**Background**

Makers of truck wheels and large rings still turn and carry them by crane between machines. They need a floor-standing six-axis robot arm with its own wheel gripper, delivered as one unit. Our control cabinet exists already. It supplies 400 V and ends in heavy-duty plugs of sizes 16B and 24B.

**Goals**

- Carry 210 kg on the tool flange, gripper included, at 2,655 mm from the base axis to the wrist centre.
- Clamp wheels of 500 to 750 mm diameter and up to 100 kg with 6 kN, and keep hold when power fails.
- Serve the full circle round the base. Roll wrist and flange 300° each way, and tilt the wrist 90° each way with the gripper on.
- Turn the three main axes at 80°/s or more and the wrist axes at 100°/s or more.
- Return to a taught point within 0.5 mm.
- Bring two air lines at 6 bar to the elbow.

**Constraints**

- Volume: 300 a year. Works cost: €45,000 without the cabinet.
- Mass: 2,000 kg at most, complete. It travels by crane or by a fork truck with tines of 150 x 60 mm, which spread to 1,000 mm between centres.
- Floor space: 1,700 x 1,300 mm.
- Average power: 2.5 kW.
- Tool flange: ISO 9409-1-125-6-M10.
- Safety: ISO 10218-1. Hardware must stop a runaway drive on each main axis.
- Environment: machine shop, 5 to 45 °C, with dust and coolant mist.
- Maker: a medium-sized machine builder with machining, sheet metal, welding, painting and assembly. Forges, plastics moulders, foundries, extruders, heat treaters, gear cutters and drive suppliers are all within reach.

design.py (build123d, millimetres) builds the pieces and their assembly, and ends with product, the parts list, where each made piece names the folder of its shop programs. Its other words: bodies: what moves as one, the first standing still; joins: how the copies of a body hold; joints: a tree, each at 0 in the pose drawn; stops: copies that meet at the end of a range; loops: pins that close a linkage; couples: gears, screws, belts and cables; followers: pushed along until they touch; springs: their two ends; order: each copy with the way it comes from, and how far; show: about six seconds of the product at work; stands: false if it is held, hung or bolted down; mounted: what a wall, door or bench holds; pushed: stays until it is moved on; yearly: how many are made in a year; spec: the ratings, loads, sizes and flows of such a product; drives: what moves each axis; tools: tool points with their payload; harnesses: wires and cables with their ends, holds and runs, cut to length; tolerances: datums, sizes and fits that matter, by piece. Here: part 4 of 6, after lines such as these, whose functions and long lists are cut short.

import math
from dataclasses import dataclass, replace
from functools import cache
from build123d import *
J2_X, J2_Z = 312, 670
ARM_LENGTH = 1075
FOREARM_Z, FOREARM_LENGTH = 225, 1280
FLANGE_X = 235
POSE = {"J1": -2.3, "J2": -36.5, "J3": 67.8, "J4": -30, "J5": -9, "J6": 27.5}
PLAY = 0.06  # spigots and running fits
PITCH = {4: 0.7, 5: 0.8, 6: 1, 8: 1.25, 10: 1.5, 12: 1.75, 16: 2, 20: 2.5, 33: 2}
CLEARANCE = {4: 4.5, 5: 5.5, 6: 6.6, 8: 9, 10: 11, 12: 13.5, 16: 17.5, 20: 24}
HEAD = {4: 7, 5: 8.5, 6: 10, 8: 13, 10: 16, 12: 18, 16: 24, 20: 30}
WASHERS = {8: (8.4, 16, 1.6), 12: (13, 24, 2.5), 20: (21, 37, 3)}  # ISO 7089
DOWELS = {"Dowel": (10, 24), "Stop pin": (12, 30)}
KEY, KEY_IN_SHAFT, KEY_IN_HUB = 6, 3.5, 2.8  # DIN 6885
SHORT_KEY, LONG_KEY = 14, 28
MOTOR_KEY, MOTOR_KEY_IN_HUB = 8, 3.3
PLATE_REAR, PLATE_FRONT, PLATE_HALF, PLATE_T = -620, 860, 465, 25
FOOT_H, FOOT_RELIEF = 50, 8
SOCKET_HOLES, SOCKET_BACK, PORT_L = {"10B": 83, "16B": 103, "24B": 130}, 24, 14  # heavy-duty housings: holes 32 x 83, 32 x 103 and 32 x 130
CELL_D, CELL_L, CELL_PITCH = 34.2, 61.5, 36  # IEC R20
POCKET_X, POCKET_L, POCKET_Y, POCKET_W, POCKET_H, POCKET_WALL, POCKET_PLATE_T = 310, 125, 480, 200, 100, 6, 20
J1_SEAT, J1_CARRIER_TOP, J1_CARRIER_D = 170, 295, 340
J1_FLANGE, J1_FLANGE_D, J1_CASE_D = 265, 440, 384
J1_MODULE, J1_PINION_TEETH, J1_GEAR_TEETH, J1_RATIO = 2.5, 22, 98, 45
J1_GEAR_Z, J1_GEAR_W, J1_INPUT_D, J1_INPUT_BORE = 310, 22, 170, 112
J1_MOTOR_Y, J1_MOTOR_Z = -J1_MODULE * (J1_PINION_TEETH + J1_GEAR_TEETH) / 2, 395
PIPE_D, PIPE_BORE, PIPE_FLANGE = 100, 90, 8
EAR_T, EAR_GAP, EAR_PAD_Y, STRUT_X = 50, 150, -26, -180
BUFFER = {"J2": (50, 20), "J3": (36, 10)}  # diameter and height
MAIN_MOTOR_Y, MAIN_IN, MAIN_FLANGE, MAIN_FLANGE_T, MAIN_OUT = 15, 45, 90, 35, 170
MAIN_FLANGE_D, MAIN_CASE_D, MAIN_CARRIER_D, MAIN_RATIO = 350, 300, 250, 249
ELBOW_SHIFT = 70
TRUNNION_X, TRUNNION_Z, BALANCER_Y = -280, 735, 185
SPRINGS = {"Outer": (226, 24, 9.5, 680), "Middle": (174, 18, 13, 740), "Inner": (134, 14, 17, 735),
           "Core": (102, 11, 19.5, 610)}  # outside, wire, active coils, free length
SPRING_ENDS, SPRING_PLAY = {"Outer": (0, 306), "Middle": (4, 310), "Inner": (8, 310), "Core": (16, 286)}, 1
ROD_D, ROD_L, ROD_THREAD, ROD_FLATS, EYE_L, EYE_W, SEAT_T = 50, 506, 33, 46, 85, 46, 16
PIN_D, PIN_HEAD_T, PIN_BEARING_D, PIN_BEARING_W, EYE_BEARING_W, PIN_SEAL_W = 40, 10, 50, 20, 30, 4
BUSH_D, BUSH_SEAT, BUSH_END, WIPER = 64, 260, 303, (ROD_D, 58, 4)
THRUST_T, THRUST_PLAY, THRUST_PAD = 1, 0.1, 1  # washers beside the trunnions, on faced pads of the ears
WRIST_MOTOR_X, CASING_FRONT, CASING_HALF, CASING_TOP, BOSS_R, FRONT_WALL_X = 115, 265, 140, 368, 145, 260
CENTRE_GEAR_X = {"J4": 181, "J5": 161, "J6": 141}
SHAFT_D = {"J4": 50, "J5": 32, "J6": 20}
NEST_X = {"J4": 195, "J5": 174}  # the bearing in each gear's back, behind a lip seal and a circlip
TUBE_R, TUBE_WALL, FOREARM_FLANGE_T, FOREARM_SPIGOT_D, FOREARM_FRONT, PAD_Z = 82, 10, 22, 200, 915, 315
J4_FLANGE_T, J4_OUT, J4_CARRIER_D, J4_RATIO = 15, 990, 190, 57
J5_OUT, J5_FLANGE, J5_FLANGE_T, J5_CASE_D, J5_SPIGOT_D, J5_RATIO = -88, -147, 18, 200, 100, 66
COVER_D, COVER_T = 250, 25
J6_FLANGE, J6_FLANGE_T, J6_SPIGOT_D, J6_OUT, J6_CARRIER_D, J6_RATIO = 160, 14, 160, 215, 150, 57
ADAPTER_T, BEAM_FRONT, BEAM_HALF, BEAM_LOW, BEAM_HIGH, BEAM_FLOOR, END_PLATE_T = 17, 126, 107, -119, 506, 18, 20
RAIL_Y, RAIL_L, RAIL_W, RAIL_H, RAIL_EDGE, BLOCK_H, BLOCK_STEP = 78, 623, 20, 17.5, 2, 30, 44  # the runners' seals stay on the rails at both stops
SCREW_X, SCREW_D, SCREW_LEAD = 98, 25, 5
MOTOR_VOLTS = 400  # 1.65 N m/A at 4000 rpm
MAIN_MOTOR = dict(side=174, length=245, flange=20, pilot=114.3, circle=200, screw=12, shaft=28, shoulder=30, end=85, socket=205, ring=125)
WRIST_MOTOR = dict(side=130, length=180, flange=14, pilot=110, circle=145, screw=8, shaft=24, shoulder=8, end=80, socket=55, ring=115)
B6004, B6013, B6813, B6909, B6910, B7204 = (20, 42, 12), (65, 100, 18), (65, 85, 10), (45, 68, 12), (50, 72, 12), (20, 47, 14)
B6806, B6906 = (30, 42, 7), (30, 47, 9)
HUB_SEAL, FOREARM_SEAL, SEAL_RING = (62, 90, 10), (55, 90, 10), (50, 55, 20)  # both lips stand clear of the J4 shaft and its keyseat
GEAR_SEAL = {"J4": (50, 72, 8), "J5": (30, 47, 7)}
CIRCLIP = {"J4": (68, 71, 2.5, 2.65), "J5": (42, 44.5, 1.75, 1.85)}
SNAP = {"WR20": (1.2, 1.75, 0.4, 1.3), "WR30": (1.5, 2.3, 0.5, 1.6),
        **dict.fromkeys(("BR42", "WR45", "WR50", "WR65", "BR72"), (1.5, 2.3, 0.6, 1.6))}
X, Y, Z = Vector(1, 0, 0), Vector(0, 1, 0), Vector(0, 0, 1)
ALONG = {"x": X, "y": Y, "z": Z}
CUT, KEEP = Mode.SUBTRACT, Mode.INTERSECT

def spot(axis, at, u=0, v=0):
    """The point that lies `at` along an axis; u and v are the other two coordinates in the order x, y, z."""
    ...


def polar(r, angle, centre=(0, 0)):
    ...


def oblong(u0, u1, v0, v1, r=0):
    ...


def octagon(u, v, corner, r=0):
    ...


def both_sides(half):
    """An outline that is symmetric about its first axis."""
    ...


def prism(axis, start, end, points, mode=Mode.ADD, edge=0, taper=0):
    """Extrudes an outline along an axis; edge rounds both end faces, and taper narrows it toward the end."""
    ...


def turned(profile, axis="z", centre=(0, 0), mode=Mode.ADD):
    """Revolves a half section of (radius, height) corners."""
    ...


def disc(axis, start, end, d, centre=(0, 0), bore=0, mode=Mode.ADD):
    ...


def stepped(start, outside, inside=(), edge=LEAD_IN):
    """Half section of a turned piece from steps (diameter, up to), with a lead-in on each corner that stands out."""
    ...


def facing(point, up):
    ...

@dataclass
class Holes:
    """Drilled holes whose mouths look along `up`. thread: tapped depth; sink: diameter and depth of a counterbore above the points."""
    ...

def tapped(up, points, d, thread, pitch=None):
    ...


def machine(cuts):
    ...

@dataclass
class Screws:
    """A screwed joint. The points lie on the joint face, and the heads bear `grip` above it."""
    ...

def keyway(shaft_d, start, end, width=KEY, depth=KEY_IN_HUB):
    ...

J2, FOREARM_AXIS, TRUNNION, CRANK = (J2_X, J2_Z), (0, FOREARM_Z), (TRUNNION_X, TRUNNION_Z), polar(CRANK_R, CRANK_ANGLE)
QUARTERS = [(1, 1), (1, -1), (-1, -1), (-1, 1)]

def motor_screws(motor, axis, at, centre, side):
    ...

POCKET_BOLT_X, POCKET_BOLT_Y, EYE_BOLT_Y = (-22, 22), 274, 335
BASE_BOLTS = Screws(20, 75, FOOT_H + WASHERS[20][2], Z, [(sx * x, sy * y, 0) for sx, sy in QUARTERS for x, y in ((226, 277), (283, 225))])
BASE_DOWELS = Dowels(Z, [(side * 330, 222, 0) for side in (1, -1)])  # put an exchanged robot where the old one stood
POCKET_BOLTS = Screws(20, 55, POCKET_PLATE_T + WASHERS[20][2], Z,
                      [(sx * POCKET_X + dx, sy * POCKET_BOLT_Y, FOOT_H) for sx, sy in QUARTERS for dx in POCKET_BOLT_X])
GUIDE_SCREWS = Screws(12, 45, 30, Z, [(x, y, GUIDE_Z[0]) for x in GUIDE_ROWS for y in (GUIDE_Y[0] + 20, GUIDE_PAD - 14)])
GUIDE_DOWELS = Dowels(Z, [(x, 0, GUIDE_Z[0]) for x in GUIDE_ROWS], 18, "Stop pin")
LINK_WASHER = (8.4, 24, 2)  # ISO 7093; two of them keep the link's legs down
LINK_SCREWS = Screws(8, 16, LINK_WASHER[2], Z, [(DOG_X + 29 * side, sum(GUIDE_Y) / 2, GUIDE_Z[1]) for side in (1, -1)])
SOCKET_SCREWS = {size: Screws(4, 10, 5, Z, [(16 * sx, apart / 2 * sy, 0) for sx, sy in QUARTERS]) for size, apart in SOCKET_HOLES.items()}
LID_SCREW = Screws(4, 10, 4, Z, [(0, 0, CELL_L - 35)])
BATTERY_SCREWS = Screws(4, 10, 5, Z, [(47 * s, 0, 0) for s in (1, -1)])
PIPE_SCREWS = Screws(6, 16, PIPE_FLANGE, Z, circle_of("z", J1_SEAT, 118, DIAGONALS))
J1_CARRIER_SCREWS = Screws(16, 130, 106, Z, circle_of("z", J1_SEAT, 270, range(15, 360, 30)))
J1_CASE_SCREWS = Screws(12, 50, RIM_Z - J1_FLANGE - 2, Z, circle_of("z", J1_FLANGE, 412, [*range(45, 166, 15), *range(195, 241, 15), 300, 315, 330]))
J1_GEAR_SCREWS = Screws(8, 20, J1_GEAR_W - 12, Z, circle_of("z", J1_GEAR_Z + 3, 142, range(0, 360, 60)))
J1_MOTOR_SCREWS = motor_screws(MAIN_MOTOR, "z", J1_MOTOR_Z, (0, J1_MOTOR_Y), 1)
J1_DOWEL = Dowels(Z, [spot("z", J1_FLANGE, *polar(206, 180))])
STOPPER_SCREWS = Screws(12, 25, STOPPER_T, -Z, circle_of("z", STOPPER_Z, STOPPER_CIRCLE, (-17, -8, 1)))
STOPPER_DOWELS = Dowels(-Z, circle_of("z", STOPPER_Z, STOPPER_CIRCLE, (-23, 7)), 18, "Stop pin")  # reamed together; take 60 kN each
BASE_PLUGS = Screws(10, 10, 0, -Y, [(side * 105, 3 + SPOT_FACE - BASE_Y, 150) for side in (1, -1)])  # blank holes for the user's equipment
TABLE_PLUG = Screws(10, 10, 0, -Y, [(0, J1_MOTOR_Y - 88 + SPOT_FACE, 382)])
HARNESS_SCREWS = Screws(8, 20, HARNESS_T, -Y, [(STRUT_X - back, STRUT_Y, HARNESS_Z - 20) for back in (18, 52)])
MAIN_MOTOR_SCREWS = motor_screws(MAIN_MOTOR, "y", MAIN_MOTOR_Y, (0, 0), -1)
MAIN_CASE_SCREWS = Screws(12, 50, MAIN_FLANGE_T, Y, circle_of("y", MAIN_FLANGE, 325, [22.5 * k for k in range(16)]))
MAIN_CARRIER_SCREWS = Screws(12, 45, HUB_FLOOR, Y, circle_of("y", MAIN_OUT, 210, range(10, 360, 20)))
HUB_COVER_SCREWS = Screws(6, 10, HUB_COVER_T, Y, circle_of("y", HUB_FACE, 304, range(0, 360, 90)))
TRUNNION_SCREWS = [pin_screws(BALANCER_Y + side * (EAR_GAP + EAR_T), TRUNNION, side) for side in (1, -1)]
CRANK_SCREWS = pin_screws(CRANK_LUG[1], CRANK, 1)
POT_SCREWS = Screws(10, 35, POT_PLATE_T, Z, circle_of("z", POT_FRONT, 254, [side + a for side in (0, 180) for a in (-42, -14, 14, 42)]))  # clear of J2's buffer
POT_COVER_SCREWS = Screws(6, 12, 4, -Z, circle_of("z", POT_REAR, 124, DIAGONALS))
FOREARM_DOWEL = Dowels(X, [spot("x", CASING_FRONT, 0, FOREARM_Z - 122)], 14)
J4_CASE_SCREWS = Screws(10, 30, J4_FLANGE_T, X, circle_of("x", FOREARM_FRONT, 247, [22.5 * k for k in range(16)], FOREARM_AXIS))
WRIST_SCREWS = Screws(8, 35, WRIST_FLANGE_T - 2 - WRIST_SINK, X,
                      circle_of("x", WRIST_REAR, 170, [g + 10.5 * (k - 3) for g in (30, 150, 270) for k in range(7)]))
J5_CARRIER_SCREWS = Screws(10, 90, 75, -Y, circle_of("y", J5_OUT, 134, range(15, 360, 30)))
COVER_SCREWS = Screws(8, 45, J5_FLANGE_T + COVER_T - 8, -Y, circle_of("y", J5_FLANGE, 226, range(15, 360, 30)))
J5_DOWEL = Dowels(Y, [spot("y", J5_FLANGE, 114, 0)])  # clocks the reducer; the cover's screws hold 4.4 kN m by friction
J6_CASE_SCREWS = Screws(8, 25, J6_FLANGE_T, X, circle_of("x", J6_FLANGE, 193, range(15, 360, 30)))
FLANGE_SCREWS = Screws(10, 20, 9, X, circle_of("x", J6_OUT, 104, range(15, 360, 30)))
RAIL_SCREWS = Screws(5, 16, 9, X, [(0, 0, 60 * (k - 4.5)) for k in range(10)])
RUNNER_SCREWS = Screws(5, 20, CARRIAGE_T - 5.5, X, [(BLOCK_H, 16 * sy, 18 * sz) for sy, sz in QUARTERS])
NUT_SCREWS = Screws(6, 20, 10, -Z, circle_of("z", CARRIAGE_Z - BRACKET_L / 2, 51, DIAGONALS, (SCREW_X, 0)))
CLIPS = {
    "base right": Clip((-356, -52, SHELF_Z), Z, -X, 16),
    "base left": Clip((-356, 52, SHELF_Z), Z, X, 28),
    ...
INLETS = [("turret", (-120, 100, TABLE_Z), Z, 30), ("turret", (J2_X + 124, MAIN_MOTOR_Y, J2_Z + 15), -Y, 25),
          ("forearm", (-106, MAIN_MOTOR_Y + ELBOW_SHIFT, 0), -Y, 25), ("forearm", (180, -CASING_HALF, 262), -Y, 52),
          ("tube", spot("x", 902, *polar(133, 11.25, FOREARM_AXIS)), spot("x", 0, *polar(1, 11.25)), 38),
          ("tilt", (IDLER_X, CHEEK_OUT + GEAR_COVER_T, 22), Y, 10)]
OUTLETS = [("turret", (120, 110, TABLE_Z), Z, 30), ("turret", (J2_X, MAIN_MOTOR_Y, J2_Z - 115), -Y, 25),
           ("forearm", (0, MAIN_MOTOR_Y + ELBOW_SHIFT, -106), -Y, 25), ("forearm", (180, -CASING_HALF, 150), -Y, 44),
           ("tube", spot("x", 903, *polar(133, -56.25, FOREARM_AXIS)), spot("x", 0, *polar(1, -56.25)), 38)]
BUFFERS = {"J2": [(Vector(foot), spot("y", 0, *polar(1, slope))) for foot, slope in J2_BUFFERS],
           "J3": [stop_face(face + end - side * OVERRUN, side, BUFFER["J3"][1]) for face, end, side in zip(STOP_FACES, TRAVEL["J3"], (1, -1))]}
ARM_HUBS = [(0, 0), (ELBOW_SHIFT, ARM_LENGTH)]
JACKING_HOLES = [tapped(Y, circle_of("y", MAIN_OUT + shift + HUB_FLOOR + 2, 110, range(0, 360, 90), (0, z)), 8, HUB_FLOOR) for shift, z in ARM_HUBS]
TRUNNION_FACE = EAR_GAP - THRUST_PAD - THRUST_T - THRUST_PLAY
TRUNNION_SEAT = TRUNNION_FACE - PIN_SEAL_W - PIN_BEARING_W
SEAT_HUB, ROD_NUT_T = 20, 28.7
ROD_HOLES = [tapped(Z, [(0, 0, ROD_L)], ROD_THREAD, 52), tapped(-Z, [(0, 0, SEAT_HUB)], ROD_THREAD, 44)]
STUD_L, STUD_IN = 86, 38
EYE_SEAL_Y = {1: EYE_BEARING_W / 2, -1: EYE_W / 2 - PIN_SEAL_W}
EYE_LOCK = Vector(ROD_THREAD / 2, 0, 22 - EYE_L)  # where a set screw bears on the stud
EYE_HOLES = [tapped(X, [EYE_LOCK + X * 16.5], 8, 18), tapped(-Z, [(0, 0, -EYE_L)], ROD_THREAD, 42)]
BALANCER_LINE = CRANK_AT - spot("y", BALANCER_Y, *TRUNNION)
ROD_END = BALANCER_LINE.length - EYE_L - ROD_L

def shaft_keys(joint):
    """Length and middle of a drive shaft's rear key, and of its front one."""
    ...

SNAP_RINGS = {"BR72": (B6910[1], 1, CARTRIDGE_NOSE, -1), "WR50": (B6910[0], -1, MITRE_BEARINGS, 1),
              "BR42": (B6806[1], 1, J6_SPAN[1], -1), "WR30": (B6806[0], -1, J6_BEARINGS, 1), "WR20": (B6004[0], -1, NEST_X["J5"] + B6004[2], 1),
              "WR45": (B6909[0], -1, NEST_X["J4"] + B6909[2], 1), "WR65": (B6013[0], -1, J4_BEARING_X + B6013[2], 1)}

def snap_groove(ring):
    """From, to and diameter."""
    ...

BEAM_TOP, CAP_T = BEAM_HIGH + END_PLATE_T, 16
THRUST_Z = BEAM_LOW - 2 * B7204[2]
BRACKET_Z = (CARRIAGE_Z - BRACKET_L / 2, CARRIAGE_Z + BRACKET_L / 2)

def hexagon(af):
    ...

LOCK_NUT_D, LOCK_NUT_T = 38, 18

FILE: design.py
def make_circlip(bore, groove, t, width):
    with BuildPart() as clip:
        disc("z", 0, t, groove, bore=bore - 5)
        prism("z", 0, t, oblong(0, groove, -5, 5), CUT)
    return clip.part


def make_snap_ring(name):
    floor, outward, (t, width, *_) = snap_groove(name)[2] / 2, SNAP_RINGS[name][1], SNAP[name]
    with BuildPart() as ring:
        turned(oblong(*sorted((floor, floor - outward * width)), 0, t))
        prism("z", 0, t, oblong(0, 2 * floor, -3, 3), CUT)
    return ring.part


def make_outer_ring(bore, outside, width):
    pitch, ball = (bore + outside) / 4, min((outside - bore) / 7.5, width / 3.4)
    with BuildPart() as ring:
        turned(stepped(0, [(outside, width)], [(2 * pitch + 1.4 * ball, width)], edge=0.3))
        add(Solid.make_torus(pitch, ball + 0.03, Plane.XY.offset(width / 2)), mode=CUT)
    return ring.part


def make_inner_ring(bore, outside, width):
    pitch, ball = (bore + outside) / 4, min((outside - bore) / 7.5, width / 3.4)
    with BuildPart() as ring:
        turned(stepped(0, [(2 * pitch - 1.4 * ball, width)], [(bore, width)], edge=0.3))
        add(Solid.make_torus(pitch, ball, Plane.XY.offset(width / 2)))
    return ring.part


def journal(d, races, start, end):
    """Corners along a running face inside a bought unit, with a rib for each of its own bearings."""
    return [(d / 2, start), *[p for z in races for p in ((d / 2, z - 4), (d / 2 + 3, z - 4), (d / 2 + 3, z + 4), (d / 2, z + 4))], (d / 2, end)]


def o_ring_groove(axis, face, way, bore):
    disc(axis, *sorted((face, face + 2.4 * way)), bore + 7, bore=bore - 1, mode=CUT)


def power_socket(motor):
    return Vector(motor["side"] / 2 + 4, 0, -motor["socket"])


def encoder_socket(motor):
    return Vector(motor["side"] / 2 - 6, 0, -motor["length"] - 14)


def make_motor_stator(motor):
    half, length = motor["side"] / 2, motor["length"]
    corner = motor["side"] - motor["circle"] * math.sqrt(0.5) + HEAD[motor["screw"]] * 0.75 + 4
    with BuildPart() as stator:
        prism("z", -motor["flange"], 0, octagon(half, half, 8))
        prism("z", -length + 22, -motor["flange"], octagon(half - 2, half - 2, corner - 2))
        prism("z", -length, -length + 22, octagon(half, half, corner), edge=2)  # brake
        turned(stepped(0, [(motor["pilot"] - PLAY, 6)]))
        disc("x", half - 5, power_socket(motor).X + 10, 23, (0, power_socket(motor).Z))
        turned([(0, 10), (0, 25 - length), *journal(36.1, (40 - length, -12), 25 - length, 10)], mode=CUT)
        disc("z", 55 - length, -30, half + 1, mode=CUT)
        o_ring_groove("z", 0, -1, motor["ring"])
        machine([motor_screws(motor, "z", 0, (0, 0), -1).clear()])
    return stator.part


def make_motor_rotor(motor):
    length, r, end = motor["length"], (motor["shaft"] - 0.02) / 2, motor["end"]
    with BuildPart() as rotor:
        turned([(0, 26 - length), *journal(36, (40 - length, -12), 26 - length, motor["shoulder"]), (r, motor["shoulder"]), (r, end - 1),
                (r - 1, end), (0, end)])
        disc("z", 56 - length, -31, motor["side"] / 2)  # magnets
        prism("x", r - 4, r + 3, oblong(-MOTOR_KEY / 2, MOTOR_KEY / 2, end - 46, end - 5, MOTOR_KEY / 2))
        machine([shaft_tap(motor)])
    return rotor.part


def shaft_tap(motor):
    return tapped(Z, [(0, 0, motor["end"])], 8, 19)


def make_encoder(motor):
    half, back = motor["side"] / 2 - 10, -motor["length"]
    with BuildPart() as cap:
        prism("z", back - 28, back, octagon(half, half, 0.55 * half, 6), edge=3)
        prism("z", back - 54, back - 20, octagon(43, 43, 22, 8), edge=5)
        disc("x", half - 5, encoder_socket(motor).X + 10, 17, (0, encoder_socket(motor).Z))
    return cap.part


PLUG_UP, PLUG_OUT = 26, 40


def make_angled_plug(thread):
    with BuildPart() as plug:
        turned([(thread / 2, 0), (thread / 2 + 3, 0), (thread / 2 + 3, 12), (thread / 2 + 2, 13), (thread / 2 + 2, PLUG_UP + thread / 2 + 2, 6),
                (0, PLUG_UP + thread / 2 + 2), (0, 10), (thread / 2, 10)])
        turned(stepped(0, [(thread - 2, PLUG_OUT - 12), (thread, PLUG_OUT)]), "x", (0, PLUG_UP))
    return plug.part


J1_RACES, MAIN_RACES, J4_RACES, J5_RACES, J6_RACES = (195, 275), (62, 146), (927, 972), (-160, -107), (166, 200)


def make_j1_reducer_case():
    r, flange = (J1_CASE_D - PLAY) / 2, J1_FLANGE_D / 2
    with BuildPart() as case:
        turned([*journal(J1_CARRIER_D + 0.1, J1_RACES, 180, 290), (r - 1, 290), (r, 289), (r, J1_FLANGE), (flange, J1_FLANGE), (flange, 225),
                (r, 225), (r, 180)])
        o_ring_groove("z", J1_FLANGE, -1, 388)
        machine([J1_CASE_SCREWS.tapped(), J1_DOWEL.under()])
    return case.part


def make_j1_reducer_carrier():
    with BuildPart() as carrier:
        turned([(69, J1_SEAT), *journal(J1_CARRIER_D - PLAY, J1_RACES, J1_SEAT, J1_CARRIER_TOP),
                *journal(J1_INPUT_D + 0.1, (245, 282), 229, J1_CARRIER_TOP)[::-1], (69, 229)])
        o_ring_groove("z", J1_SEAT, 1, 300)
        machine([J1_CARRIER_SCREWS.clear(sink=20)])
    return carrier.part


def make_j1_reducer_input():
    with BuildPart() as sleeve:
        turned([(J1_INPUT_BORE / 2, 230), *journal(J1_INPUT_D - PLAY, (245, 282), 230, J1_GEAR_Z + 3), (J1_INPUT_BORE / 2, J1_GEAR_Z + 3)])
        machine([J1_GEAR_SCREWS.tapped()])
    return sleeve.part


def make_main_reducer_case():
    r, flange, back = (MAIN_CASE_D - PLAY) / 2, MAIN_FLANGE_D / 2, MAIN_FLANGE + MAIN_FLANGE_T
    with BuildPart() as case:
        turned([*journal(MAIN_CARRIER_D + 0.1, MAIN_RACES, MAIN_IN, MAIN_OUT - 10), (r, MAIN_OUT - 10), (r, back), (flange, back),
                (flange, MAIN_FLANGE), (r, MAIN_FLANGE), (r, MAIN_IN + 1), (r - 1, MAIN_IN)], "y")
        o_ring_groove("y", MAIN_FLANGE, 1, MAIN_CASE_D)
        machine([MAIN_CASE_SCREWS.clear()])
    return case.part


def make_main_reducer_carrier():
    with BuildPart() as carrier:
        turned([(0, MAIN_OUT), (0, 156), *journal(52.1, (62, 140), MAIN_IN + 3, 156)[::-1],
                *journal(MAIN_CARRIER_D - PLAY, MAIN_RACES, MAIN_IN + 3, MAIN_OUT)], "y")
        o_ring_groove("y", MAIN_OUT, -1, 170)
        machine([MAIN_CARRIER_SCREWS.tapped()])
    return carrier.part


def make_main_reducer_input():
    """Along the motor's shaft, from its flange."""
    with BuildPart() as gear:
        turned([(0, 140), (0, 90), (MAIN_MOTOR["shaft"] / 2, 90), (MAIN_MOTOR["shaft"] / 2, 30),
                *journal(52, (62 - MAIN_MOTOR_Y, 140 - MAIN_MOTOR_Y), 30, 140)])
        keyway(MAIN_MOTOR["shaft"], 30, 90, MOTOR_KEY, MOTOR_KEY_IN_HUB)
    return gear.part


J4_CARRIER_SCREWS = WRIST_SCREWS.moved(FOREARM_LENGTH, 0, 0)


def make_j4_reducer_case():
    r, back = (FOREARM_SPIGOT_D - PLAY) / 2, FOREARM_FRONT + J4_FLANGE_T
    with BuildPart() as case:
        turned([*journal(J4_CARRIER_D + 0.1, J4_RACES, 905, J4_OUT - 5), (112, J4_OUT - 5), (114, J4_OUT - 7), (114, back), (132, back),
                (132, FOREARM_FRONT), (r, FOREARM_FRONT), (r, 906), (r - 1, 905)], "x")
        o_ring_groove("x", FOREARM_FRONT, 1, 210)
        machine([J4_CASE_SCREWS.moved(0, 0, -FOREARM_Z).clear()])
    return case.part


def make_j4_reducer_carrier():
    with BuildPart() as carrier:
        turned([*journal(70.1, (920, 955), 910, J4_OUT)[::-1], *journal(J4_CARRIER_D - PLAY, J4_RACES, 910, J4_OUT)], "x")
        o_ring_groove("x", J4_OUT, -1, 125)
        machine([J4_CARRIER_SCREWS.tapped()])
    return carrier.part


def make_j4_reducer_input():
    with BuildPart() as sleeve:
        turned([(SHAFT_D["J4"] / 2 + 0.02, 907), *journal(70, (920, 955), 907, 965), (SHAFT_D["J4"] / 2 + 0.02, 965)])
        keyway(SHAFT_D["J4"], 900, 970)
    return sleeve.part


def make_j5_reducer_case():
    r, back = (J5_CASE_D - PLAY) / 2, J5_FLANGE - J5_FLANGE_T
    with BuildPart() as case:
        turned([*journal(164.1, J5_RACES, -172, -95), (r - 1, -95), (r, -96), (r, J5_FLANGE), (COVER_D / 2 - 1, J5_FLANGE), (COVER_D / 2 - 1, back),
                (r, back), (r, -172)], "y")
        o_ring_groove("y", back, 1, 205)
        o_ring_groove("y", J5_FLANGE, -1, 205)
        machine([COVER_SCREWS.through(J5_FLANGE_T), J5_DOWEL.under()])
    return case.part


CENTRE_CAP = (32, 7)  # closes a carrier's centre hole, through which an anvil backs the input while its gear is pressed on


def make_j5_reducer_carrier():  # the wrist cover closes its centre hole
    r = (J5_SPIGOT_D - PLAY) / 2
    with BuildPart() as carrier:
        turned([(CENTRE_CAP[0] / 2, -161), (CENTRE_CAP[0] / 2, -172), *journal(164, J5_RACES, -172, J5_OUT), (r, J5_OUT), (r, J5_OUT + 3), (r - 1, J5_OUT + 4),
                *journal(40.1, (-148, -100), -161, J5_OUT + 4)[::-1]], "y")
        o_ring_groove("y", J5_OUT, -1, 150)
        machine([J5_CARRIER_SCREWS.clear(sink=12)])
    return carrier.part


def make_wrist_reducer_input(tip, shoulder, races, end):
    r = SHAFT_D["J6"] / 2
    with BuildPart() as shaft:
        turned([(0, tip), (r - 1, tip), (r, tip + 1), (r, shoulder), *journal(40, races, shoulder, end), (0, end)])
        prism("x", r - KEY_IN_SHAFT, r + KEY - KEY_IN_SHAFT, oblong(-KEY / 2, KEY / 2, tip + 3, shoulder - 3, KEY / 2))
    return shaft.part


def make_j6_reducer_case():
    r, back = (J6_SPIGOT_D - PLAY) / 2, J6_FLANGE + J6_FLANGE_T
    with BuildPart() as case:
        turned([*journal(J6_CARRIER_D + 0.1, J6_RACES, 154, J6_OUT - 4), (86, J6_OUT - 4), (88, J6_OUT - 6), (88, back), (105, back),
                (105, J6_FLANGE), (r, J6_FLANGE), (r, 155), (r - 1, 154)], "x")
        o_ring_groove("x", J6_FLANGE, 1, 170)
        machine([J6_CASE_SCREWS.clear()])
    return case.part


def make_j6_reducer_carrier():
    r = CENTRE_CAP[0] / 2
    with BuildPart() as carrier:
        turned([(r, J6_OUT), (r, 206), *journal(40.1, (170, 195), 156, 206)[::-1], *journal(J6_CARRIER_D - PLAY, J6_RACES, 156, J6_OUT)], "x")
        machine([FLANGE_SCREWS.tapped()])
    return carrier.part


def make_centre_cap():
    d, width = CENTRE_CAP
    with BuildPart() as cap:
        turned([(0, 0), (d / 2, 0), (d / 2, 1 - width), (d / 2 - 0.6, -width), (d / 2 - 2.5, -width), (d / 2 - 2.5, -2), (0, -2)])
    return cap.part


def make_buffer(d, height):
    with BuildPart() as buffer:
        turned([(0, -15), (5, -15), (5, 0), (d / 2, 0), (d / 2, height, 3), (0, height)])
    return buffer.part


def make_panel_socket(size):
    half = SOCKET_HOLES[size] / 2
    with BuildPart() as socket:
        prism("z", 0, 5, oblong(-21.5, 21.5, -half - 5, half + 5, 4))
        prism("z", -SOCKET_BACK, 24, oblong(-18, 18, 8.5 - half, half - 8.5, 4))
        prism("z", 7.5, 10, oblong(-22, 22, -10, 10))  # catches
        machine([SOCKET_SCREWS[size].clear()])
    return socket.part


HOOD_H = 100


def make_hood():
    with BuildPart() as hood:
        prism("z", 10, 78, oblong(-22, 22, -37, 37, 6), edge=4)
        prism("z", 10, 24, oblong(-18, 18, -33, 33, 4), CUT)
        prism("z", 38, 48, oblong(-27, 27, -14, 14, 3))
        for s in (1, -1):
            prism("y", -10, 10, [(s * x, z) for x, z in ((22.3, 40), (22.3, 7.4), (21.5, 7.4), (22.5, 5.3), (23.3, 5.3), (23.3, 40))])
        turned(stepped(76, [(27, 88), (22, HOOD_H)]))  # gland
    return hood.part


def make_air_port():
    with BuildPart() as port:
        turned(stepped(-PORT_L, [(20, 20)]))
        prism("z", 0, 9, hexagon(27))
        disc("z", 4, 20, 10, mode=CUT)
        disc("z", -PORT_L, 4, 5.5, mode=CUT)
    return port.part


def make_blank_plug():
    with BuildPart() as plug:
        turned([(0, -10), (10, -10), (10, 0), (18, 0), (18, 6, 3), (0, 6)])
    return plug.part


CELLS_AT = [(CELL_PITCH / 2 * sx, CELL_PITCH / 2 * sy, -35) for sx, sy in QUARTERS]


def make_battery_case():
    with BuildPart() as case:
        prism("z", -38, CELL_L - 35, oblong(-39, 39, -39, 39, 8))
        prism("z", 0, 5, oblong(-54, 54, -43, 43, 6))
        machine([Holes(-Z, [Vector(p) for p in CELLS_AT], CELL_D + 0.4, CELL_L + 1), BATTERY_SCREWS.clear(), LID_SCREW.tapped()])
    return case.part


def make_battery_lid():
    with BuildPart() as lid:
        prism("z", 12, CELL_L - 31, oblong(-42, 42, -42, 42, 11), edge=1)
        prism("z", 12, CELL_L - 35, oblong(-39, 39, -39, 39, 8), CUT)
        machine([LID_SCREW.clear()])
    return lid.part

def make_cell():
    with BuildPart() as cell:
        turned(stepped(0, [(CELL_D, CELL_L - 1.5), (9, CELL_L)], edge=0.5))
    return cell.part


def make_clip(d):
    with BuildPart() as clip:
        disc("y", -8, 8, d + 5.8, (0, d / 2 + 3))
        prism("z", 0, 3, oblong(0, d / 2 + 17, -8, 8))
        disc("y", -9, 9, d, (0, d / 2 + 3), mode=CUT)
        disc("z", 0, 3, CLEARANCE[6], (d / 2 + 10, 0), mode=CUT)
    return clip.part


def rail_section(play):
    w, waist = RAIL_W / 2 + play, 7.3 + play
    return both_sides([(-play, w), (8, w), (10, waist), (12, waist), (14, w), (RAIL_H - 1 + play, w), (RAIL_H + play, w - 1)])


def make_rail():
    with BuildPart() as rail:
        prism("z", -RAIL_L / 2, RAIL_L / 2, rail_section(0))
        machine([RAIL_SCREWS.clear(sink=9)])
    return rail.part


def make_runner():
    with BuildPart() as runner:
        prism("z", -25.25, 25.25, oblong(4.6, BLOCK_H, -22, 22))
        prism("z", -38.75, 38.75, oblong(4.6, BLOCK_H - 1.3, -21.3, 21.3))  # end caps
        prism("z", -40, 40, rail_section(0.05), CUT)
        machine([RUNNER_SCREWS.tapped()])
    return runner.part


def make_ball_screw():
    with BuildPart() as screw:
        turned(stepped(-205, [(17, THRUST_Z - LOCK_NUT_T - 2), (B6004[0], BEAM_LOW), (SCREW_D, BEAM_TOP - B6004[2]), (B6004[0], BEAM_TOP + 2)], edge=0.5))
    return screw.part


def make_ball_nut():
    with BuildPart() as nut:
        turned(stepped(BRACKET_Z[0] - 10, [(62, BRACKET_Z[0]), (40 - 0.02, BRACKET_Z[0] + 41)], [(SCREW_D + 0.4, BRACKET_Z[0] + 41)]))
        machine([NUT_SCREWS.moved(-SCREW_X, 0, 0).clear()])
    return nut.part


def make_coupling():
    with BuildPart() as coupling:
        turned(stepped(-236, [(55, -214), (48, -200), (55, -178)], [(WRIST_MOTOR["shaft"] - 0.02, -208), (17, -178)]))
        keyway(WRIST_MOTOR["shaft"], -236, -208, MOTOR_KEY, MOTOR_KEY_IN_HUB)
    return coupling.part


# ======== Pieces

YELLOW, BLACK = "#f7dc1e paint", "black paint"
IRON, MILD, STRONG, SHEET, LIGHT = "ductile iron", "mild steel S235", "structural steel S355", "steel DC01", "aluminium 6061-T6"
GEAR_STEEL, C45, SHAFTING = "case-hardening steel 16MnCr5", "steel C45", "hardened shaft steel"
PIECES = {}


def made(material, finish, *names):
    for name in names:
        PIECES[name] = {"folder": name.lower().replace(" ", "_"), "material": material, "finish": finish}


def bought(name, sold_as, material, finish, grams, *threads):
    PIECES[name] = {"bought": sold_as, "material": material, "finish": finish, "grams": grams, **({"threads": list(threads)} if threads else {})}


def thread(male, d, pitch, start, way):
    return {"male": male, "d": d, "pitch": pitch, "from": list(start), "to": list(Vector(start) + way)}


def threads_of(holes):
    return [thread(False, holes.d, holes.pitch, p, holes.up * -holes.thread) for p in holes.points]


made(IRON, YELLOW, "Base", "Turret", "Lower arm", "Balancer housing", "Elbow casing", "Forearm", "Wrist body", "Tilt housing")
made(MILD, YELLOW, "Floor plate", "Connector panel", "Panel shelf", "Post block", "Balancer cover", "Cable mast", "Dress bracket", "Fork foot",
     "Fork hip", "Fork leg", "Fork post", "Post gusset", "Fork strap", "Tie rod", "J1 guard hood", "J1 guard wall", "J1 guard leg", "J2 guard hood",
     "J2 guard front", "J2 guard back", "User panel", "Hip gusset", "Hip rib", "Harness bracket")
made("wear steel 450 HB", YELLOW, "J1 stopper")
made("stainless steel 304", YELLOW, "Stop link")
made(STRONG, BLACK, "Pocket plate", "Fork pocket")
made(STRONG, "blackened steel", "J4 retainer", "Thrust retainer")
made(SHEET, YELLOW, "Hub cover")
made(SHEET, "bright steel", "Cartridge shim", "Sleeve shim")
made(GEAR_STEEL, "ground steel", "J1 centre gear", "J1 pinion", "J4 pinion", "J5 pinion", "J6 pinion", "J4 centre gear", "J5 centre gear",
     "J6 centre gear", "J5 mitre pinion", "J5 mitre wheel", "J6 mitre gear", "Spur gear", "Idler gear", "Balancer pin",
     "Crank pin", "J6 mitre pinion")
made(C45, "bright steel", "Centre pipe", "Spring seat", "Pinion cartridge", "Bearing sleeve", "Wrist sleeve", "Cross shaft")
made(C45, YELLOW, "Balancer plate", "Rod eye", "Stop guide")
made(C45, "blackened steel", "Tool flange", "Gripper adapter", "Sliding post", "Spool washer")
made(SHAFTING, "ground steel", "Balancer rod", "J4 shaft", "J5 shaft", "J6 shaft")
made("alloy steel 42CrMo4", "bright steel", "Rod stud")
made("alloy steel 42CrMo4", "blackened steel", "Stop dog")
made("phosphor bronze", "bronze", "Guide bush", "Steady bush")
made("spring steel", "spring steel", *[name + " spring" for name in SPRINGS])
made(LIGHT, YELLOW, "Wrist cover", "Gear cover")
made(LIGHT, "#26221f paint", "Beam", "End plate", "Bearing cap", "Nut bracket")
made(LIGHT, "#3d2220 paint", "Bearing block", "Carriage plate", "Stop block")
made(LIGHT, "aluminium", "Motor lantern")
made("acetal (POM)", "#efe6d0 plastic", "Spool", "Pipe liner")
PIECES["Rod stud"]["threads"] = [thread(True, ROD_THREAD, PITCH[ROD_THREAD], (0, 0, 0), Z * STUD_L)]
PIECES["Balancer rod"]["threads"] = [t for holes in ROD_HOLES for t in threads_of(holes)]
PIECES["Rod eye"]["threads"] = [t for holes in EYE_HOLES for t in threads_of(holes)]

for kind, motor, rating, kg in (("Main", MAIN_MOTOR, "4.5 kW 30 N m at 18 A", 25), ("Wrist", WRIST_MOTOR, "2.5 kW 12 N m at 7.5 A", 15)):
    sold_as = f"AC servo motor {MOTOR_VOLTS} V {rating}, 4000 rpm, with spring brake and absolute encoder"
    bought(f"{kind} motor stator", sold_as, "steel", "#2a2a2c paint", 750 * kg - 500, thread(True, 23, 1, power_socket(motor), X * 10))
    bought(f"{kind} motor rotor", sold_as, "steel", "bright steel", 250 * kg, *threads_of(shaft_tap(motor)))
    bought(f"{kind} motor encoder", sold_as, "PBT-GF30", "#c8323c plastic", 500, thread(True, 17, 1, encoder_socket(motor), X * 10))
PIECES["Gripper encoder"] = {**PIECES["Wrist motor encoder"], "finish": "black plastic"}
for kind, sold_as, finish, grams, tapped_in in (
        ("J1", f"hollow cycloidal reducer {J1_RATIO}:1, 4900 N m, with main bearings and seal", "grey steel", (34000, 52000, 5000),
         (J1_CASE_SCREWS, None, J1_GEAR_SCREWS)),
        ("Main", f"cycloidal reducer {MAIN_RATIO}:1, 4900 N m, with main bearings and seal", "grey steel", (22000, 32800, 1200),
         (None, MAIN_CARRIER_SCREWS, None)),
        ("J4", f"hollow cycloidal reducer {J4_RATIO}:1, 1400 N m, with main bearings and seal", BLACK, (7000, 9300, 700),
         (None, J4_CARRIER_SCREWS, None)),
        ("J5", f"cycloidal reducer {J5_RATIO}:1, 1400 N m, with main bearings and seal", YELLOW, (7000, 9300, 700), (None, None, None)),
        ("J6", f"cycloidal reducer {J6_RATIO}:1, 780 N m, with main bearings and seal", BLACK, (3500, 6100, 400), (None, FLANGE_SCREWS, None))):
    for part, mass, screws in zip(("case", "carrier", "input"), grams, tapped_in):
        bought(f"{kind} reducer {part}", sold_as, "alloy steel", finish if part == "case" else "grey steel", mass,
               *(threads_of(screws.tapped()) if screws else []))
BALL_BEARINGS = {"6004": (B6004, " C3", 69), "6013": (B6013, " C3", 440), "6806": (B6806, "-2RS C3", 26), "6813": (B6813, " C3", 130),
                 "6906": (B6906, "-2RS C3", 50), "6909": (B6909, "-2RS C3", 130), "6910": (B6910, "-2RS C3", 135), "7204": (B7204, "", 110)}
for number, (size, suffix, grams) in BALL_BEARINGS.items():
    sold_as = "{} ball bearing {}, {} x {} x {}".format("angular contact" if number == "7204" else "deep groove", number + suffix, *size)
    for ring in ("outer", "inner"):
        bought(f"Bearing {number} {ring} ring", sold_as, "bearing steel", "ground steel", grams / 2)
for kind, d in (("Power", 23), ("Encoder", 17)):
    bought(f"{kind} plug", f"angled circular plug M{d}, keyed", "zinc", "#3a3c40 paint", 5 * d, thread(False, d, 1, (0, 0, 0), Z * 10))
bought("Pin bearing", "needle roller bearing NK 40/20, 40 x 50 x 20", "bearing steel", "ground steel", 83)
bought("Eye bearing", "needle roller bearing NK 40/30, 40 x 50 x 30", "bearing steel", "ground steel", 125)
bought("Pin seal", "lip sealing ring G 40 x 50 x 4 for needle bearings, nbr", "rubber", "black rubber", 5)
bought("Rod wiper", "wiper seal {} x {} x {} in a steel case, nbr".format(*WIPER), "rubber", "black rubber", 6)
bought("Idler bearing", "needle roller bearing NK 12/16, 12 x 19 x 16", "bearing steel", "ground steel", 16)
bought("Idler pin", "hardened dowel pin ISO 8734 12 x 40", "bearing steel", "ground steel", 35)
bought("Stop pin", "hardened dowel pin ISO 8734 {} m6 x {}".format(*DOWELS["Stop pin"]), "bearing steel", "ground steel", 26)
bought("Link washer", "wide washer ISO 7093, {} x {} x {}".format(*LINK_WASHER), "steel", "zinc steel", 6)
bought("Pipe seal", "rotary shaft seal 100 x 120 x 12, type A, nbr", "rubber", "black rubber", 91)
bought("Cheek seal", "rotary shaft seal 65 x 85 x 10, type A, nbr", "rubber", "black rubber", 48)
bought("Centre cap", "bore sealing end cap {} x {}, nbr on a steel cup".format(*CENTRE_CAP), "rubber", "black rubber", 8)
bought("Seal ring", "hardened inner ring IR {} x {} x {}, plunge-ground, with lead-ins for a seal".format(*SEAL_RING), "bearing steel", "ground steel", 63)
for name, (seat, outward, *_) in SNAP_RINGS.items():
    bought("Snap ring " + name, f"{'bore' if outward > 0 else 'shaft'} circlip {name}, {seat} x {SNAP[name][0]}, without lugs", "spring steel",
           "blackened steel", seat // 12)
    PIECES["Snap ring " + name]["flexible"] = True
for name, size, grams in (("Hub seal", HUB_SEAL, 60), ("Forearm seal", FOREARM_SEAL, 66), ("J4 gear seal", GEAR_SEAL["J4"], 33),
                          ("J5 gear seal", GEAR_SEAL["J5"], 14)):
    bought(name, "rotary shaft seal {} x {} x {}, type A, nbr".format(*size), "rubber", "black rubber", grams)
for joint, grams in (("J4", 22), ("J5", 5)):
    bought(joint + " circlip", "bore circlip DIN 472 {0} x {2}, groove {1} x {3}".format(*CIRCLIP[joint]), "spring steel", "blackened steel", grams)
    PIECES[joint + " circlip"]["flexible"] = True
bought("Short key", f"round-ended shaft key 6 x 6 x {SHORT_KEY}", C45, "bright steel", 4)
bought("Long key", f"round-ended shaft key 6 x 6 x {LONG_KEY}", C45, "bright steel", 8)
bought("Shaft washer", "shaft end washer 8.4 x 36 x 3", "steel", "zinc steel", 23)
bought("Thrust washer", "hardened thrust washer AS 4060, 40 x 60 x 1", "bearing steel", "ground steel", 12)
bought("Rod nut", "all-metal self-locking hexagon nut M33 x 2, class 10, 50 across flats", "steel", "zinc steel", 290, thread(False, ROD_THREAD, 2, (0, 0, 0), Z * ROD_NUT_T))
bought("Port nut", "bulkhead lock nut M20 x 1.5, 27 across flats", "brass", "nickel", 16, thread(False, 20, 1.5, (0, 0, 0), Z * 6))
bought("Eye bolt", "eye bolt DIN580 M20, 1200 kg, steel C15E", "forged steel C15E", "blackened steel", 419,
       thread(True, 20, 2.5, (0, 0, -30), Z * 30))
bought("Grease nipple", "straight cone-head grease nipple M10 x 1", "zinc steel", "zinc steel", 6, thread(True, 10, 1, (0, 0, -5.5), Z * 5.5))
for joint, grams in (("J2", 90), ("J3", 40)):
    bought(joint + " buffer", "rubber stop buffer {} x {} with M10 stud".format(*BUFFER[joint]), "rubber", "black rubber", grams,
           thread(True, 10, 1.5, (0, 0, -15), Z * 15))
for size, modules, grams in (("10B", "3 modules: 690 V 40 A and signal contacts", 190),
                             ("16B", "4 modules: two of 4 x 40 A 690 V, two of 12 x 10 A 250 V", 240),
                             ("24B", "6 modules: 4 x 40 A 690 V, a double one of 20 x 16 A 500 V, 12 x 10 A 250 V, two of 17 signals", 310)):
    bought("Socket " + size, f"heavy-duty bulkhead socket {size}, crimp insert of {modules}", "aluminium", "grey paint", grams)
bought("Hood", "heavy-duty hood plug 10B with top gland and locking springs", "aluminium", "#8a8580 paint", 260)
bought("Air port", "bulkhead push-in air fitting M20 x 1.5 for 10 mm hose", "brass", "nickel", 70, thread(True, 20, 1.5, (0, 0, -PORT_L), Z * PORT_L))
bought("Blank plug", "blanking plug M20 x 1.5", "PA6", "#e8e4da plastic", 9, thread(True, 20, 1.5, (0, 0, -10), Z * 10))
bought("Battery case", "panel battery case for 4 D cells, 6 V, with contacts, lid and 0.5 A resettable fuse", "ABS", "black plastic", 130,
       *threads_of(LID_SCREW.tapped()))
bought("Battery lid", PIECES["Battery case"]["bought"], "ABS", "black plastic", 40)
bought("Cell", "alkaline cell D, LR20, 1.5 V", "steel", "black paint", 140)
for d in sorted({clip.d for clip in CLIPS.values()}):
    bought(f"Cable clip {d}", f"P-clip {d} mm, rubber-lined steel, M6", "zinc steel", "blackened steel", d)
bought("Rail", f"profile rail and carriage 20, standard, {RAIL_L} long, 17.8 kN", "bearing steel", "#6b4a3a paint", 1380)
bought("Runner", PIECES["Rail"]["bought"], "bearing steel", "blackened steel", 300, *threads_of(RUNNER_SCREWS.tapped()))
bought("Ball screw", "ball screw and nut 25 x 5, thread 633 long, 16.9 kN", "bearing steel", "blackened steel", 2500,
       thread(True, 20, 1, (0, 0, THRUST_Z - LOCK_NUT_T - 2), Z * (LOCK_NUT_T + 2)))
bought("Ball nut", PIECES["Ball screw"]["bought"], "bearing steel", "grey steel", 370)
bought("Lock nut", f"precision lock nut M20 x 1, {LOCK_NUT_D} x {LOCK_NUT_T}, self-locking by three axial clamp screws M4", "steel", "blackened steel", 110,
       thread(False, 20, 1, (0, 0, 0), Z * LOCK_NUT_T))
bought("Coupling", "bellows clamp coupling 55 x 58, bores 24 and 17, 30 N m", "aluminium", "aluminium", 300)
PIECES.update({name: {"bought": size} for name, size in (
    ("Dowel", "ISO2338 10x24"), ("Seal bolt", "ISO4017 M12x16"), ("Spool screw", "ISO10642 M10x25"), ("Earth stud", "ROD M6x22"),
    ("Earth nut", "ISO4032 M6"), ("Set screw", "ISO4026 M8x12"), ("Washer M8", "ISO7089 M8"), ("Washer M12", "ISO7089 M12"))})
PIECES.update({name: {"bought": size, "finish": "blackened steel"} for name, size in (("Base washer", "ISO7089 M20"), ("Eye nut", "ISO4035 M20"))})


BASE = Pos(0, 0, PLATE_T)
TURRET = BASE * Rot(0, 0, POSE["J1"])
SHOULDER = TURRET * Pos(J2_X, 0, J2_Z)
ARM = SHOULDER * Rot(0, POSE["J2"], 0)
ELBOW = ARM * Pos(0, 0, ARM_LENGTH) * Rot(0, POSE["J3"], 0)
FOREARM = ELBOW * Pos(0, 0, FOREARM_Z)
WRIST = FOREARM * Pos(FOREARM_LENGTH, 0, 0) * Rot(POSE["J4"], 0, 0)
TILT = WRIST * Rot(0, POSE["J5"], 0)
FLANGE = TILT * Rot(POSE["J6"], 0, 0)
TOOL = FLANGE * Pos(FLANGE_X, 0, 0)
BALANCER = TURRET * Plane(origin=spot("y", BALANCER_Y, *TRUNNION), x_dir=Y.cross(BALANCER_LINE), z_dir=BALANCER_LINE).location
LINKS = {"base": BASE, "turret": TURRET, "arm": ARM, "forearm": ELBOW, "wrist": WRIST, "tilt": TILT, "flange": FLANGE}


def at(frame, *point):
    return [round(v, 4) for v in (frame * Pos(Vector(*point))).position]


def way(frame, direction):
    return [round(v, 7) for v in (frame * Pos(Vector(direction).normalized())).position - frame.position]


def laid(axis, level=0, centre=(0, 0), angle=0, side=1):
    """Lays a piece's z along an axis, with its x at an angle across that axis."""
    return Plane(origin=spot(axis, level, *centre), x_dir=spot(axis, 0, *polar(1, angle)), z_dir=ALONG[axis] * side).location


def meshing(angle, teeth, toward, mate_teeth):
    """Where a gear has a tooth, if its mate has one at `angle` and sees it in the direction `toward`."""
    return toward + 180 + 180 / mate_teeth + (toward - angle) * teeth / mate_teeth


# ======== Copies, joins and order of assembly

# Bearings, keys, dowels and lip seals are drawn at their nominal size; their tolerances (k5, N7, P9, m6) make the "press"
PLACES, BODIES, JOINS, STEPS = {}, {"base": []}, [], [[]]


def copy(piece, body, place):
    PLACES.setdefault(piece, []).append(place)
    name = f"{piece}-{len(PLACES[piece])}"
    BODIES.setdefault(body, []).append(name)
    return name


def step(names, frame=None, source=Z, travel=300):
    STEPS[-1].append({"put": list(names), **({"from": way(frame, source), "travel": travel} if frame is not None and STEPS[-1] else {})})


def step_round(names, frame, *moves):
    STEPS[-1].append({"put": names, "path": [[round(v * move.length, 4) for v in way(frame, move)] for move in moves]})


def put(piece, body, place, source=Z, travel=300, **joins):
    """Adds one copy. It comes from `source` in its own frame; press="Turret-1" and the like join it."""
    name = copy(piece, body, place)
    step([name], place, source, travel)
    for how, others in joins.items():
        JOINS.extend([name, other, how] for other in ([others] if isinstance(others, str) else others))
    return name


def aside():
    STEPS.append([])


def bring(group, frame, source, travel=300, last=None):
    """Ends what was built aside, and puts it in. last: where it stands before a short last move onto its dowels."""
    steps = STEPS.pop()
    STEPS[-1].append({"group": group, "steps": steps})
    if last is None:
        return step(["@" + group], frame, source, travel)
    step_round(["@" + group], frame, last, source * travel)


PAINTED_SCREWS = ("M10x35", "M10x10", "M8x35", "M8x45", "M8x8", "M5x5")  # their heads are painted over with the links


def screw(screws, frame, body, lift=0, sideways=None):
    """sideways(point): where a screw comes from before it drops into its hole, if the straight way is barred."""
    size, lift = f"M{screws.size}x{screws.length}", lift or screws.length + 5
    PIECES["Screw " + size] = {"bought": "ISO4762 " + size, "finish": YELLOW if size in PAINTED_SCREWS else "blackened steel"}
    names = [copy("Screw " + size, body, frame * facing(p, screws.up)) for p in screws.heads()]
    if not sideways:
        return step(names, frame, screws.up, lift)
    for name, point in zip(names, screws.heads()):
        step_round([name], frame, screws.up * lift, sideways(point))


def washers(screws, frame, body, piece=None, sizes=None):
    under = screws.up * (sizes or WASHERS[screws.size])[2]
    step([copy(piece or f"Washer M{screws.size}", body, frame * facing(p - under, screws.up)) for p in screws.heads()], frame, screws.up, 20)


def dowel(dowels, frame, body, seat):
    for point in dowels.points:
        put(dowels.piece, body, frame * facing(Vector(point) - dowels.up * dowels.deep, dowels.up), travel=30, press=seat)


def o_ring(bore, body, frame, face, up):
    """Lays an O-ring into the groove of a face that looks along `up`."""
    PIECES[f"O-ring {bore}x3"] = {"bought": f"ORING {bore}x3"}
    put(f"O-ring {bore}x3", body, frame * facing(Vector(face) - up * 1.2, up), travel=120)


def ball_bearing(number, place, housing, shaft, source=Z, travel=150):
    """housing, shaft: the body and the copy that each ring is pressed to; no copy where a retainer clamps the ring."""
    rings = [copy(f"Bearing {number} {ring} ring", body, place) for ring, (body, seat) in (("outer", housing), ("inner", shaft))]
    JOINS.extend([ring, seat, "press"] for ring, (body, seat) in zip(rings, (housing, shaft)) if seat)
    step(rings, place, source, travel)


def reducer(kind, case, carrier, drive):
    return [copy(f"{kind} reducer {part}", body, place) for part, (body, place) in (("case", case), ("carrier", carrier), ("input", drive))]


def key(length, body, shaft_place, shaft_d, middle, shaft, *moves):
    name = copy("Short key" if length == SHORT_KEY else "Long key", body, shaft_place * Pos(shaft_d / 2 - KEY_IN_SHAFT, 0, middle))
    JOINS.append([name, shaft, "press"])
    step_round([name], shaft_place, *moves or [X * 12])


MOTORS, PLUGS, HOLDS = {}, {}, {}


def servo(joint, motor, body, place, shaft_place, pinion_name=None):
    """Builds a motor aside with its O-ring and pinion, and brings it in."""
    kind, rotor_body = "Main" if motor is MAIN_MOTOR else "Wrist", joint + " rotor"
    encoder = "Gripper encoder" if joint == "Grip" else f"{kind} motor encoder"
    parts = [copy(f"{kind} motor stator", body, place), copy(f"{kind} motor rotor", rotor_body, shaft_place), copy(encoder, body, place)]
    MOTORS[joint] = (parts, motor, body, place)
    aside()
    step(parts)
    o_ring(motor["ring"], body, place, (0, 0, 0), Z)
    if pinion_name:
        put(pinion_name, rotor_body, shaft_place)
        put("Shaft washer", rotor_body, shaft_place * Pos(0, 0, motor["end"] + 2))
        screw(Screws(8, 20, 5, Z, [(0, 0, motor["end"])]), shaft_place, rotor_body)
    bring(joint + " motor", place, -Z, 130)


def plug_in(joint, power_exit, encoder_exit, frame):
    parts, motor, body, place = MOTORS[joint]
    for kind, socket, leaving in (("Power", power_socket(motor), power_exit), ("Encoder", encoder_socket(motor), encoder_exit)):
        seat = Plane(origin=at(place, socket), x_dir=way(frame, leaving), z_dir=way(place, X)).location
        PLUGS[f"{joint} {kind.lower()}"] = {"on": parts[0 if kind == "Power" else 2], "drawn": put(f"{kind} plug", body, seat, travel=25),
                                            "by": "M23 6" if kind == "Power" else "M17 8", "at": at(seat, PLUG_OUT, 0, PLUG_UP), "out": way(seat, X)}


def clip_on(name, body, frame=None):
    clip, frame = CLIPS[name], frame or LINKS[body]
    HOLDS[name] = {"by": put(f"Cable clip {clip.d}", body, frame * clip.place(), travel=30), "at": at(frame, clip.middle()),
                   "along": way(frame, clip.along)}
    screw(clip.screw(), frame, body, 45)


def buffers(joint, link):
    for foot, up in BUFFERS[joint]:
        put(joint + " buffer", link, LINKS[link] * facing(foot, up), travel=25)


def grease_points(link, place=None):
    for piece, points in (("Grease nipple", INLETS), ("Seal bolt", OUTLETS)):
        for name, point, up, depth in points:
            if name == (place or link):
                put(piece, link, LINKS[link] * facing(point, up), travel=30)


# Base
put("Floor plate", "base", BASE)  # its four anchors belong to the floor
dowel(BASE_DOWELS, BASE, "base", "Floor plate-1")
put("Base", "base", BASE)
washers(BASE_BOLTS, BASE, "base", "Base washer")
screw(BASE_BOLTS, BASE, "base")
dowel(GUIDE_DOWELS, BASE, "base", "Base-1")
put("Stop guide", "base", BASE)
screw(GUIDE_SCREWS, BASE, "base")
put("Stop dog", "dog", BASE, Y)  # greased
put("Stop link", "base", BASE)
washers(LINK_SCREWS, BASE, "base", "Link washer", LINK_WASHER)
screw(LINK_SCREWS, BASE, "base")
screw(BASE_PLUGS, BASE, "base")
FEET = [BASE * Pos(sx * POCKET_X, 0, FOOT_H) * Rot(0, 0, 90 - 90 * sy) for sx, sy in QUARTERS]
for number, corner in enumerate(FEET, 1):
    aside()
    plate = put("Pocket plate", "base", corner)
    put("Fork pocket", "base", corner * Pos(0, POCKET_Y, POCKET_PLATE_T + POCKET_H / 2), weld=plate)  # MIG fillets
    bring(f"pocket {number}", BASE, Z)
washers(POCKET_BOLTS, BASE, "base", "Base washer")
screw(POCKET_BOLTS, BASE, "base")
for corner in FEET:
    put("Eye bolt", "base", corner * Pos(0, EYE_BOLT_Y, POCKET_PLATE_T) * Rot(0, 0, 90))
    put("Eye nut", "base", corner * laid("z", 0, (0, EYE_BOLT_Y), side=-1), travel=20)

# J1
o_ring(PIPE_D, "base", BASE, (0, 0, J1_SEAT), Z)
put("Centre pipe", "base", BASE)
screw(PIPE_SCREWS, BASE, "base")
put("Pipe liner", "base", BASE, press="Centre pipe-1")
aside()
J1_REDUCER = reducer("J1", ("turret", TURRET), ("base", BASE), ("J1 input", TURRET))
step(J1_REDUCER)
o_ring(300, "base", BASE, (0, 0, J1_SEAT), -Z)
o_ring(388, "turret", TURRET, (0, 0, J1_FLANGE), Z)
dowel(J1_DOWEL, TURRET, "turret", J1_REDUCER[0])
bring("J1 reducer", BASE, Z)
screw(J1_CARRIER_SCREWS, BASE, "base")
put("J1 centre gear", "J1 input", TURRET)
screw(J1_GEAR_SCREWS, TURRET, "J1 input")
aside()
put("Turret", "turret", TURRET)
put("Pipe seal", "turret", TURRET * laid("z", 355, side=-1), press="Turret-1")
dowel(STOPPER_DOWELS, TURRET, "turret", "Turret-1")
put("J1 stopper", "turret", TURRET, -Z)
screw(STOPPER_SCREWS, TURRET, "turret")
bring("turret", BASE, Z)
screw(replace(J1_CASE_SCREWS, points=J1_CASE_SCREWS.points[:1]), TURRET, "turret", 170, lambda head: Vector(-130, 400, 0))  # lies under the drum
screw(replace(J1_CASE_SCREWS, points=J1_CASE_SCREWS.points[1:]), TURRET, "turret", 600)
buffers("J2", "turret")
grease_points("turret")
screw(TABLE_PLUG, TURRET, "turret")
put("Harness bracket", "turret", TURRET, -Y)
screw(HARNESS_SCREWS, TURRET, "turret")
for name in ("axis right", "axis left", "strut", "leg", "table", "shoulder"):
    clip_on(name, "turret")
servo("J1", MAIN_MOTOR, "turret", TURRET * laid("z", J1_MOTOR_Z, (0, J1_MOTOR_Y), 180, -1),
      TURRET * laid("z", J1_MOTOR_Z, (0, J1_MOTOR_Y), meshing(0, J1_GEAR_TEETH, -90, J1_PINION_TEETH), -1), "J1 pinion")
screw(J1_MOTOR_SCREWS, TURRET, "turret")

# J2 and lower arm
J2_MOTOR = SHOULDER * laid("y", MAIN_MOTOR_Y, angle=-90)
aside()
J2_REDUCER = reducer("Main", ("turret", SHOULDER), ("arm", ARM), ("J2 rotor", J2_MOTOR))
step(J2_REDUCER)
o_ring(MAIN_CASE_D, "turret", SHOULDER, (0, MAIN_FLANGE, 0), -Y)
bring("J2 reducer", SHOULDER, Y, 150)
screw(MAIN_CASE_SCREWS, SHOULDER, "turret")
servo("J2", MAIN_MOTOR, "turret", J2_MOTOR, J2_MOTOR)
screw(MAIN_MOTOR_SCREWS, SHOULDER, "turret")
o_ring(170, "arm", ARM, (0, MAIN_OUT, 0), Y)
put("Lower arm", "arm", ARM, Y, 400)
screw(MAIN_CARRIER_SCREWS, ARM, "arm")

# Balancer. Its springs are closed in under a press, and the seat rests on its back wall. It is pinned at dead centre, where two jacking bolts in its
# back push the seat 4 mm forward to line the eye up, not in this pose
# The studs go in with high-strength locker. Nut and eye are drawn to 600 N m, about 100 kN, so that the 34 kN pull never eases their threads.
ROD = BALANCER * Pos(0, 0, ROD_END)
EYE = BALANCER * Pos(0, 0, BALANCER_LINE.length)
aside()
put("Balancer housing", "balancer", BALANCER)
for side in (1, -1):
    put("Pin bearing", "balancer", BALANCER * laid("y", side * TRUNNION_SEAT, side=side), press="Balancer housing-1")
    put("Pin seal", "balancer", BALANCER * laid("y", side * (TRUNNION_FACE - PIN_SEAL_W), side=side), press="Balancer housing-1")
aside()
put("Balancer rod", "rod", ROD)
put("Rod stud", "rod", ROD * Pos(0, 0, SEAT_HUB + STUD_IN - STUD_L), -Z)
put("Spring seat", "rod", ROD, -Z)
put("Rod nut", "rod", ROD * laid("z", 2, side=-1))
put("Rod stud", "rod", ROD * Pos(0, 0, ROD_L + STUD_IN - STUD_L))
bring("rod", BALANCER, Z, 700)
for name, (rear, front) in SPRING_ENDS.items():
    put(name + " spring", "balancer", ROD * Pos(0, 0, rear), Z, 700)
aside()
put("Balancer plate", "balancer", BALANCER)
put("Guide bush", "balancer", BALANCER, press="Balancer plate-1")
put("Rod wiper", "balancer", BALANCER * Pos(0, 0, BUSH_END - WIPER[2]), press="Guide bush-1")
bring("balancer plate", BALANCER, Z)
screw(POT_SCREWS, BALANCER, "balancer")
aside()
put("Rod eye", "rod", EYE)
put("Eye bearing", "rod", EYE * laid("y", -EYE_BEARING_W / 2), press="Rod eye-1")
for side, y in EYE_SEAL_Y.items():
    put("Pin seal", "rod", EYE * laid("y", side * y, side=side), press="Rod eye-1")
bring("eye", BALANCER, Z)
put("Set screw", "rod", EYE * facing(EYE_LOCK + X * 12, X), travel=30)
put("Balancer cover", "balancer", BALANCER, -Z)
screw(POT_COVER_SCREWS, BALANCER, "balancer")
bring("balancer", BALANCER, Vector(-0.5, 0, -1), 900)

for screws in TRUNNION_SCREWS:
    side = screws.up.Y
    put("Thrust washer", "turret", TURRET * laid("y", BALANCER_Y + side * (EAR_GAP - THRUST_PAD), TRUNNION, 180, -side), X, 120)
for piece, link, screws, centre in [*[("Balancer pin", "turret", s, TRUNNION) for s in TRUNNION_SCREWS], ("Crank pin", "arm", CRANK_SCREWS, CRANK)]:
    place = LINKS[link] * laid("y", screws.points[0].Y, centre, side=screws.up.Y)
    put(piece, link, place, travel=180 if link == "arm" else 100)
    screw(screws, LINKS[link], link)
    put("Grease nipple", link, place * Pos(0, 0, PIN_HEAD_T), travel=30)

# J3 and elbow casing
ELBOW_DRIVE, ARM_TOP = ELBOW * Pos(0, ELBOW_SHIFT, 0), ARM * Pos(0, ELBOW_SHIFT, ARM_LENGTH)
J3_MOTOR = ELBOW_DRIVE * laid("y", MAIN_MOTOR_Y, angle=-90)
aside()
put("Elbow casing", "forearm", ELBOW)
aside()
J3_REDUCER = reducer("Main", ("forearm", ELBOW_DRIVE), ("arm", ARM_TOP), ("J3 rotor", J3_MOTOR))
step(J3_REDUCER)
o_ring(MAIN_CASE_D, "forearm", ELBOW_DRIVE, (0, MAIN_FLANGE, 0), -Y)
bring("J3 reducer", ELBOW, Y)
screw(MAIN_CASE_SCREWS, ELBOW_DRIVE, "forearm")
o_ring(170, "arm", ARM_TOP, (0, MAIN_OUT, 0), Y)
grease_points("forearm")
buffers("J3", "forearm")
bring("elbow", ARM, -Y)
screw(MAIN_CARRIER_SCREWS, ARM_TOP, "arm")
servo("J3", MAIN_MOTOR, "forearm", J3_MOTOR, J3_MOTOR)
screw(MAIN_MOTOR_SCREWS, ELBOW_DRIVE, "forearm")
for (shift, z), holes in zip(ARM_HUBS, JACKING_HOLES):
    screw(Screws(8, 8, 0, Y, holes.points), ARM, "arm")  # seal the jacking holes
    put("Hub cover", "arm", ARM * Pos(0, 0, z), Y)
    screw(HUB_COVER_SCREWS, ARM * Pos(0, 0, z), "arm")
clip_on("arm low", "arm")
clip_on("arm high", "arm")
clip_on("elbow", "forearm")

# Forearm. Its three drives are nested on the bench, from the inside out, so that no press force goes through a bearing's balls: a sleeve in
# each gear's empty bore backs the inner ring while the next drive is pressed in, and the gear then lies on its free rim to take its own tube.
# The nest slides into the forearm as one.
SHAFTS = FOREARM * laid("x", angle=POSE["J4"])


def gear_bearing(joint, number, carried):
    """The bearing in a centre gear's back, packed with grease for life, with its circlip and seal."""
    body, gear = joint + " shaft", joint + " centre gear-1"
    ball_bearing(number, FOREARM * laid("x", NEST_X[joint]), (body, gear), carried, -Z)
    put(joint + " circlip", body, FOREARM * laid("x", NEST_X[joint], side=-1), travel=40, snap=gear)
    put(joint + " gear seal", body, FOREARM * laid("x", CENTRE_GEAR_X[joint] + GEAR_SEAL[joint][2], side=-1), press=gear)


def drive_ring(name, body, groove_in, travel=1200):
    """The snap ring in front of a drive's rear bearing, pushed on with a sleeve."""
    put("Snap ring " + name, body, SHAFTS * Pos(0, 0, snap_groove(name)[0]), travel=travel, snap=groove_in)


def keyed_shaft(joint):
    body, (length, middle) = joint + " shaft", shaft_keys(joint)[0]
    key(length, body, SHAFTS, SHAFT_D[joint], middle, put(body, body, SHAFTS, press=joint + " centre gear-1"))


def drive_tube(joint):
    aside()
    keyed_shaft(joint)
    bring(joint + " tube", FOREARM, X, 1200)


o_ring(210, "forearm", FOREARM, (CASING_FRONT, 0, 0), X)
dowel(FOREARM_DOWEL, ELBOW, "forearm", "Elbow casing-1")
aside()
put("Forearm", "forearm", ELBOW)
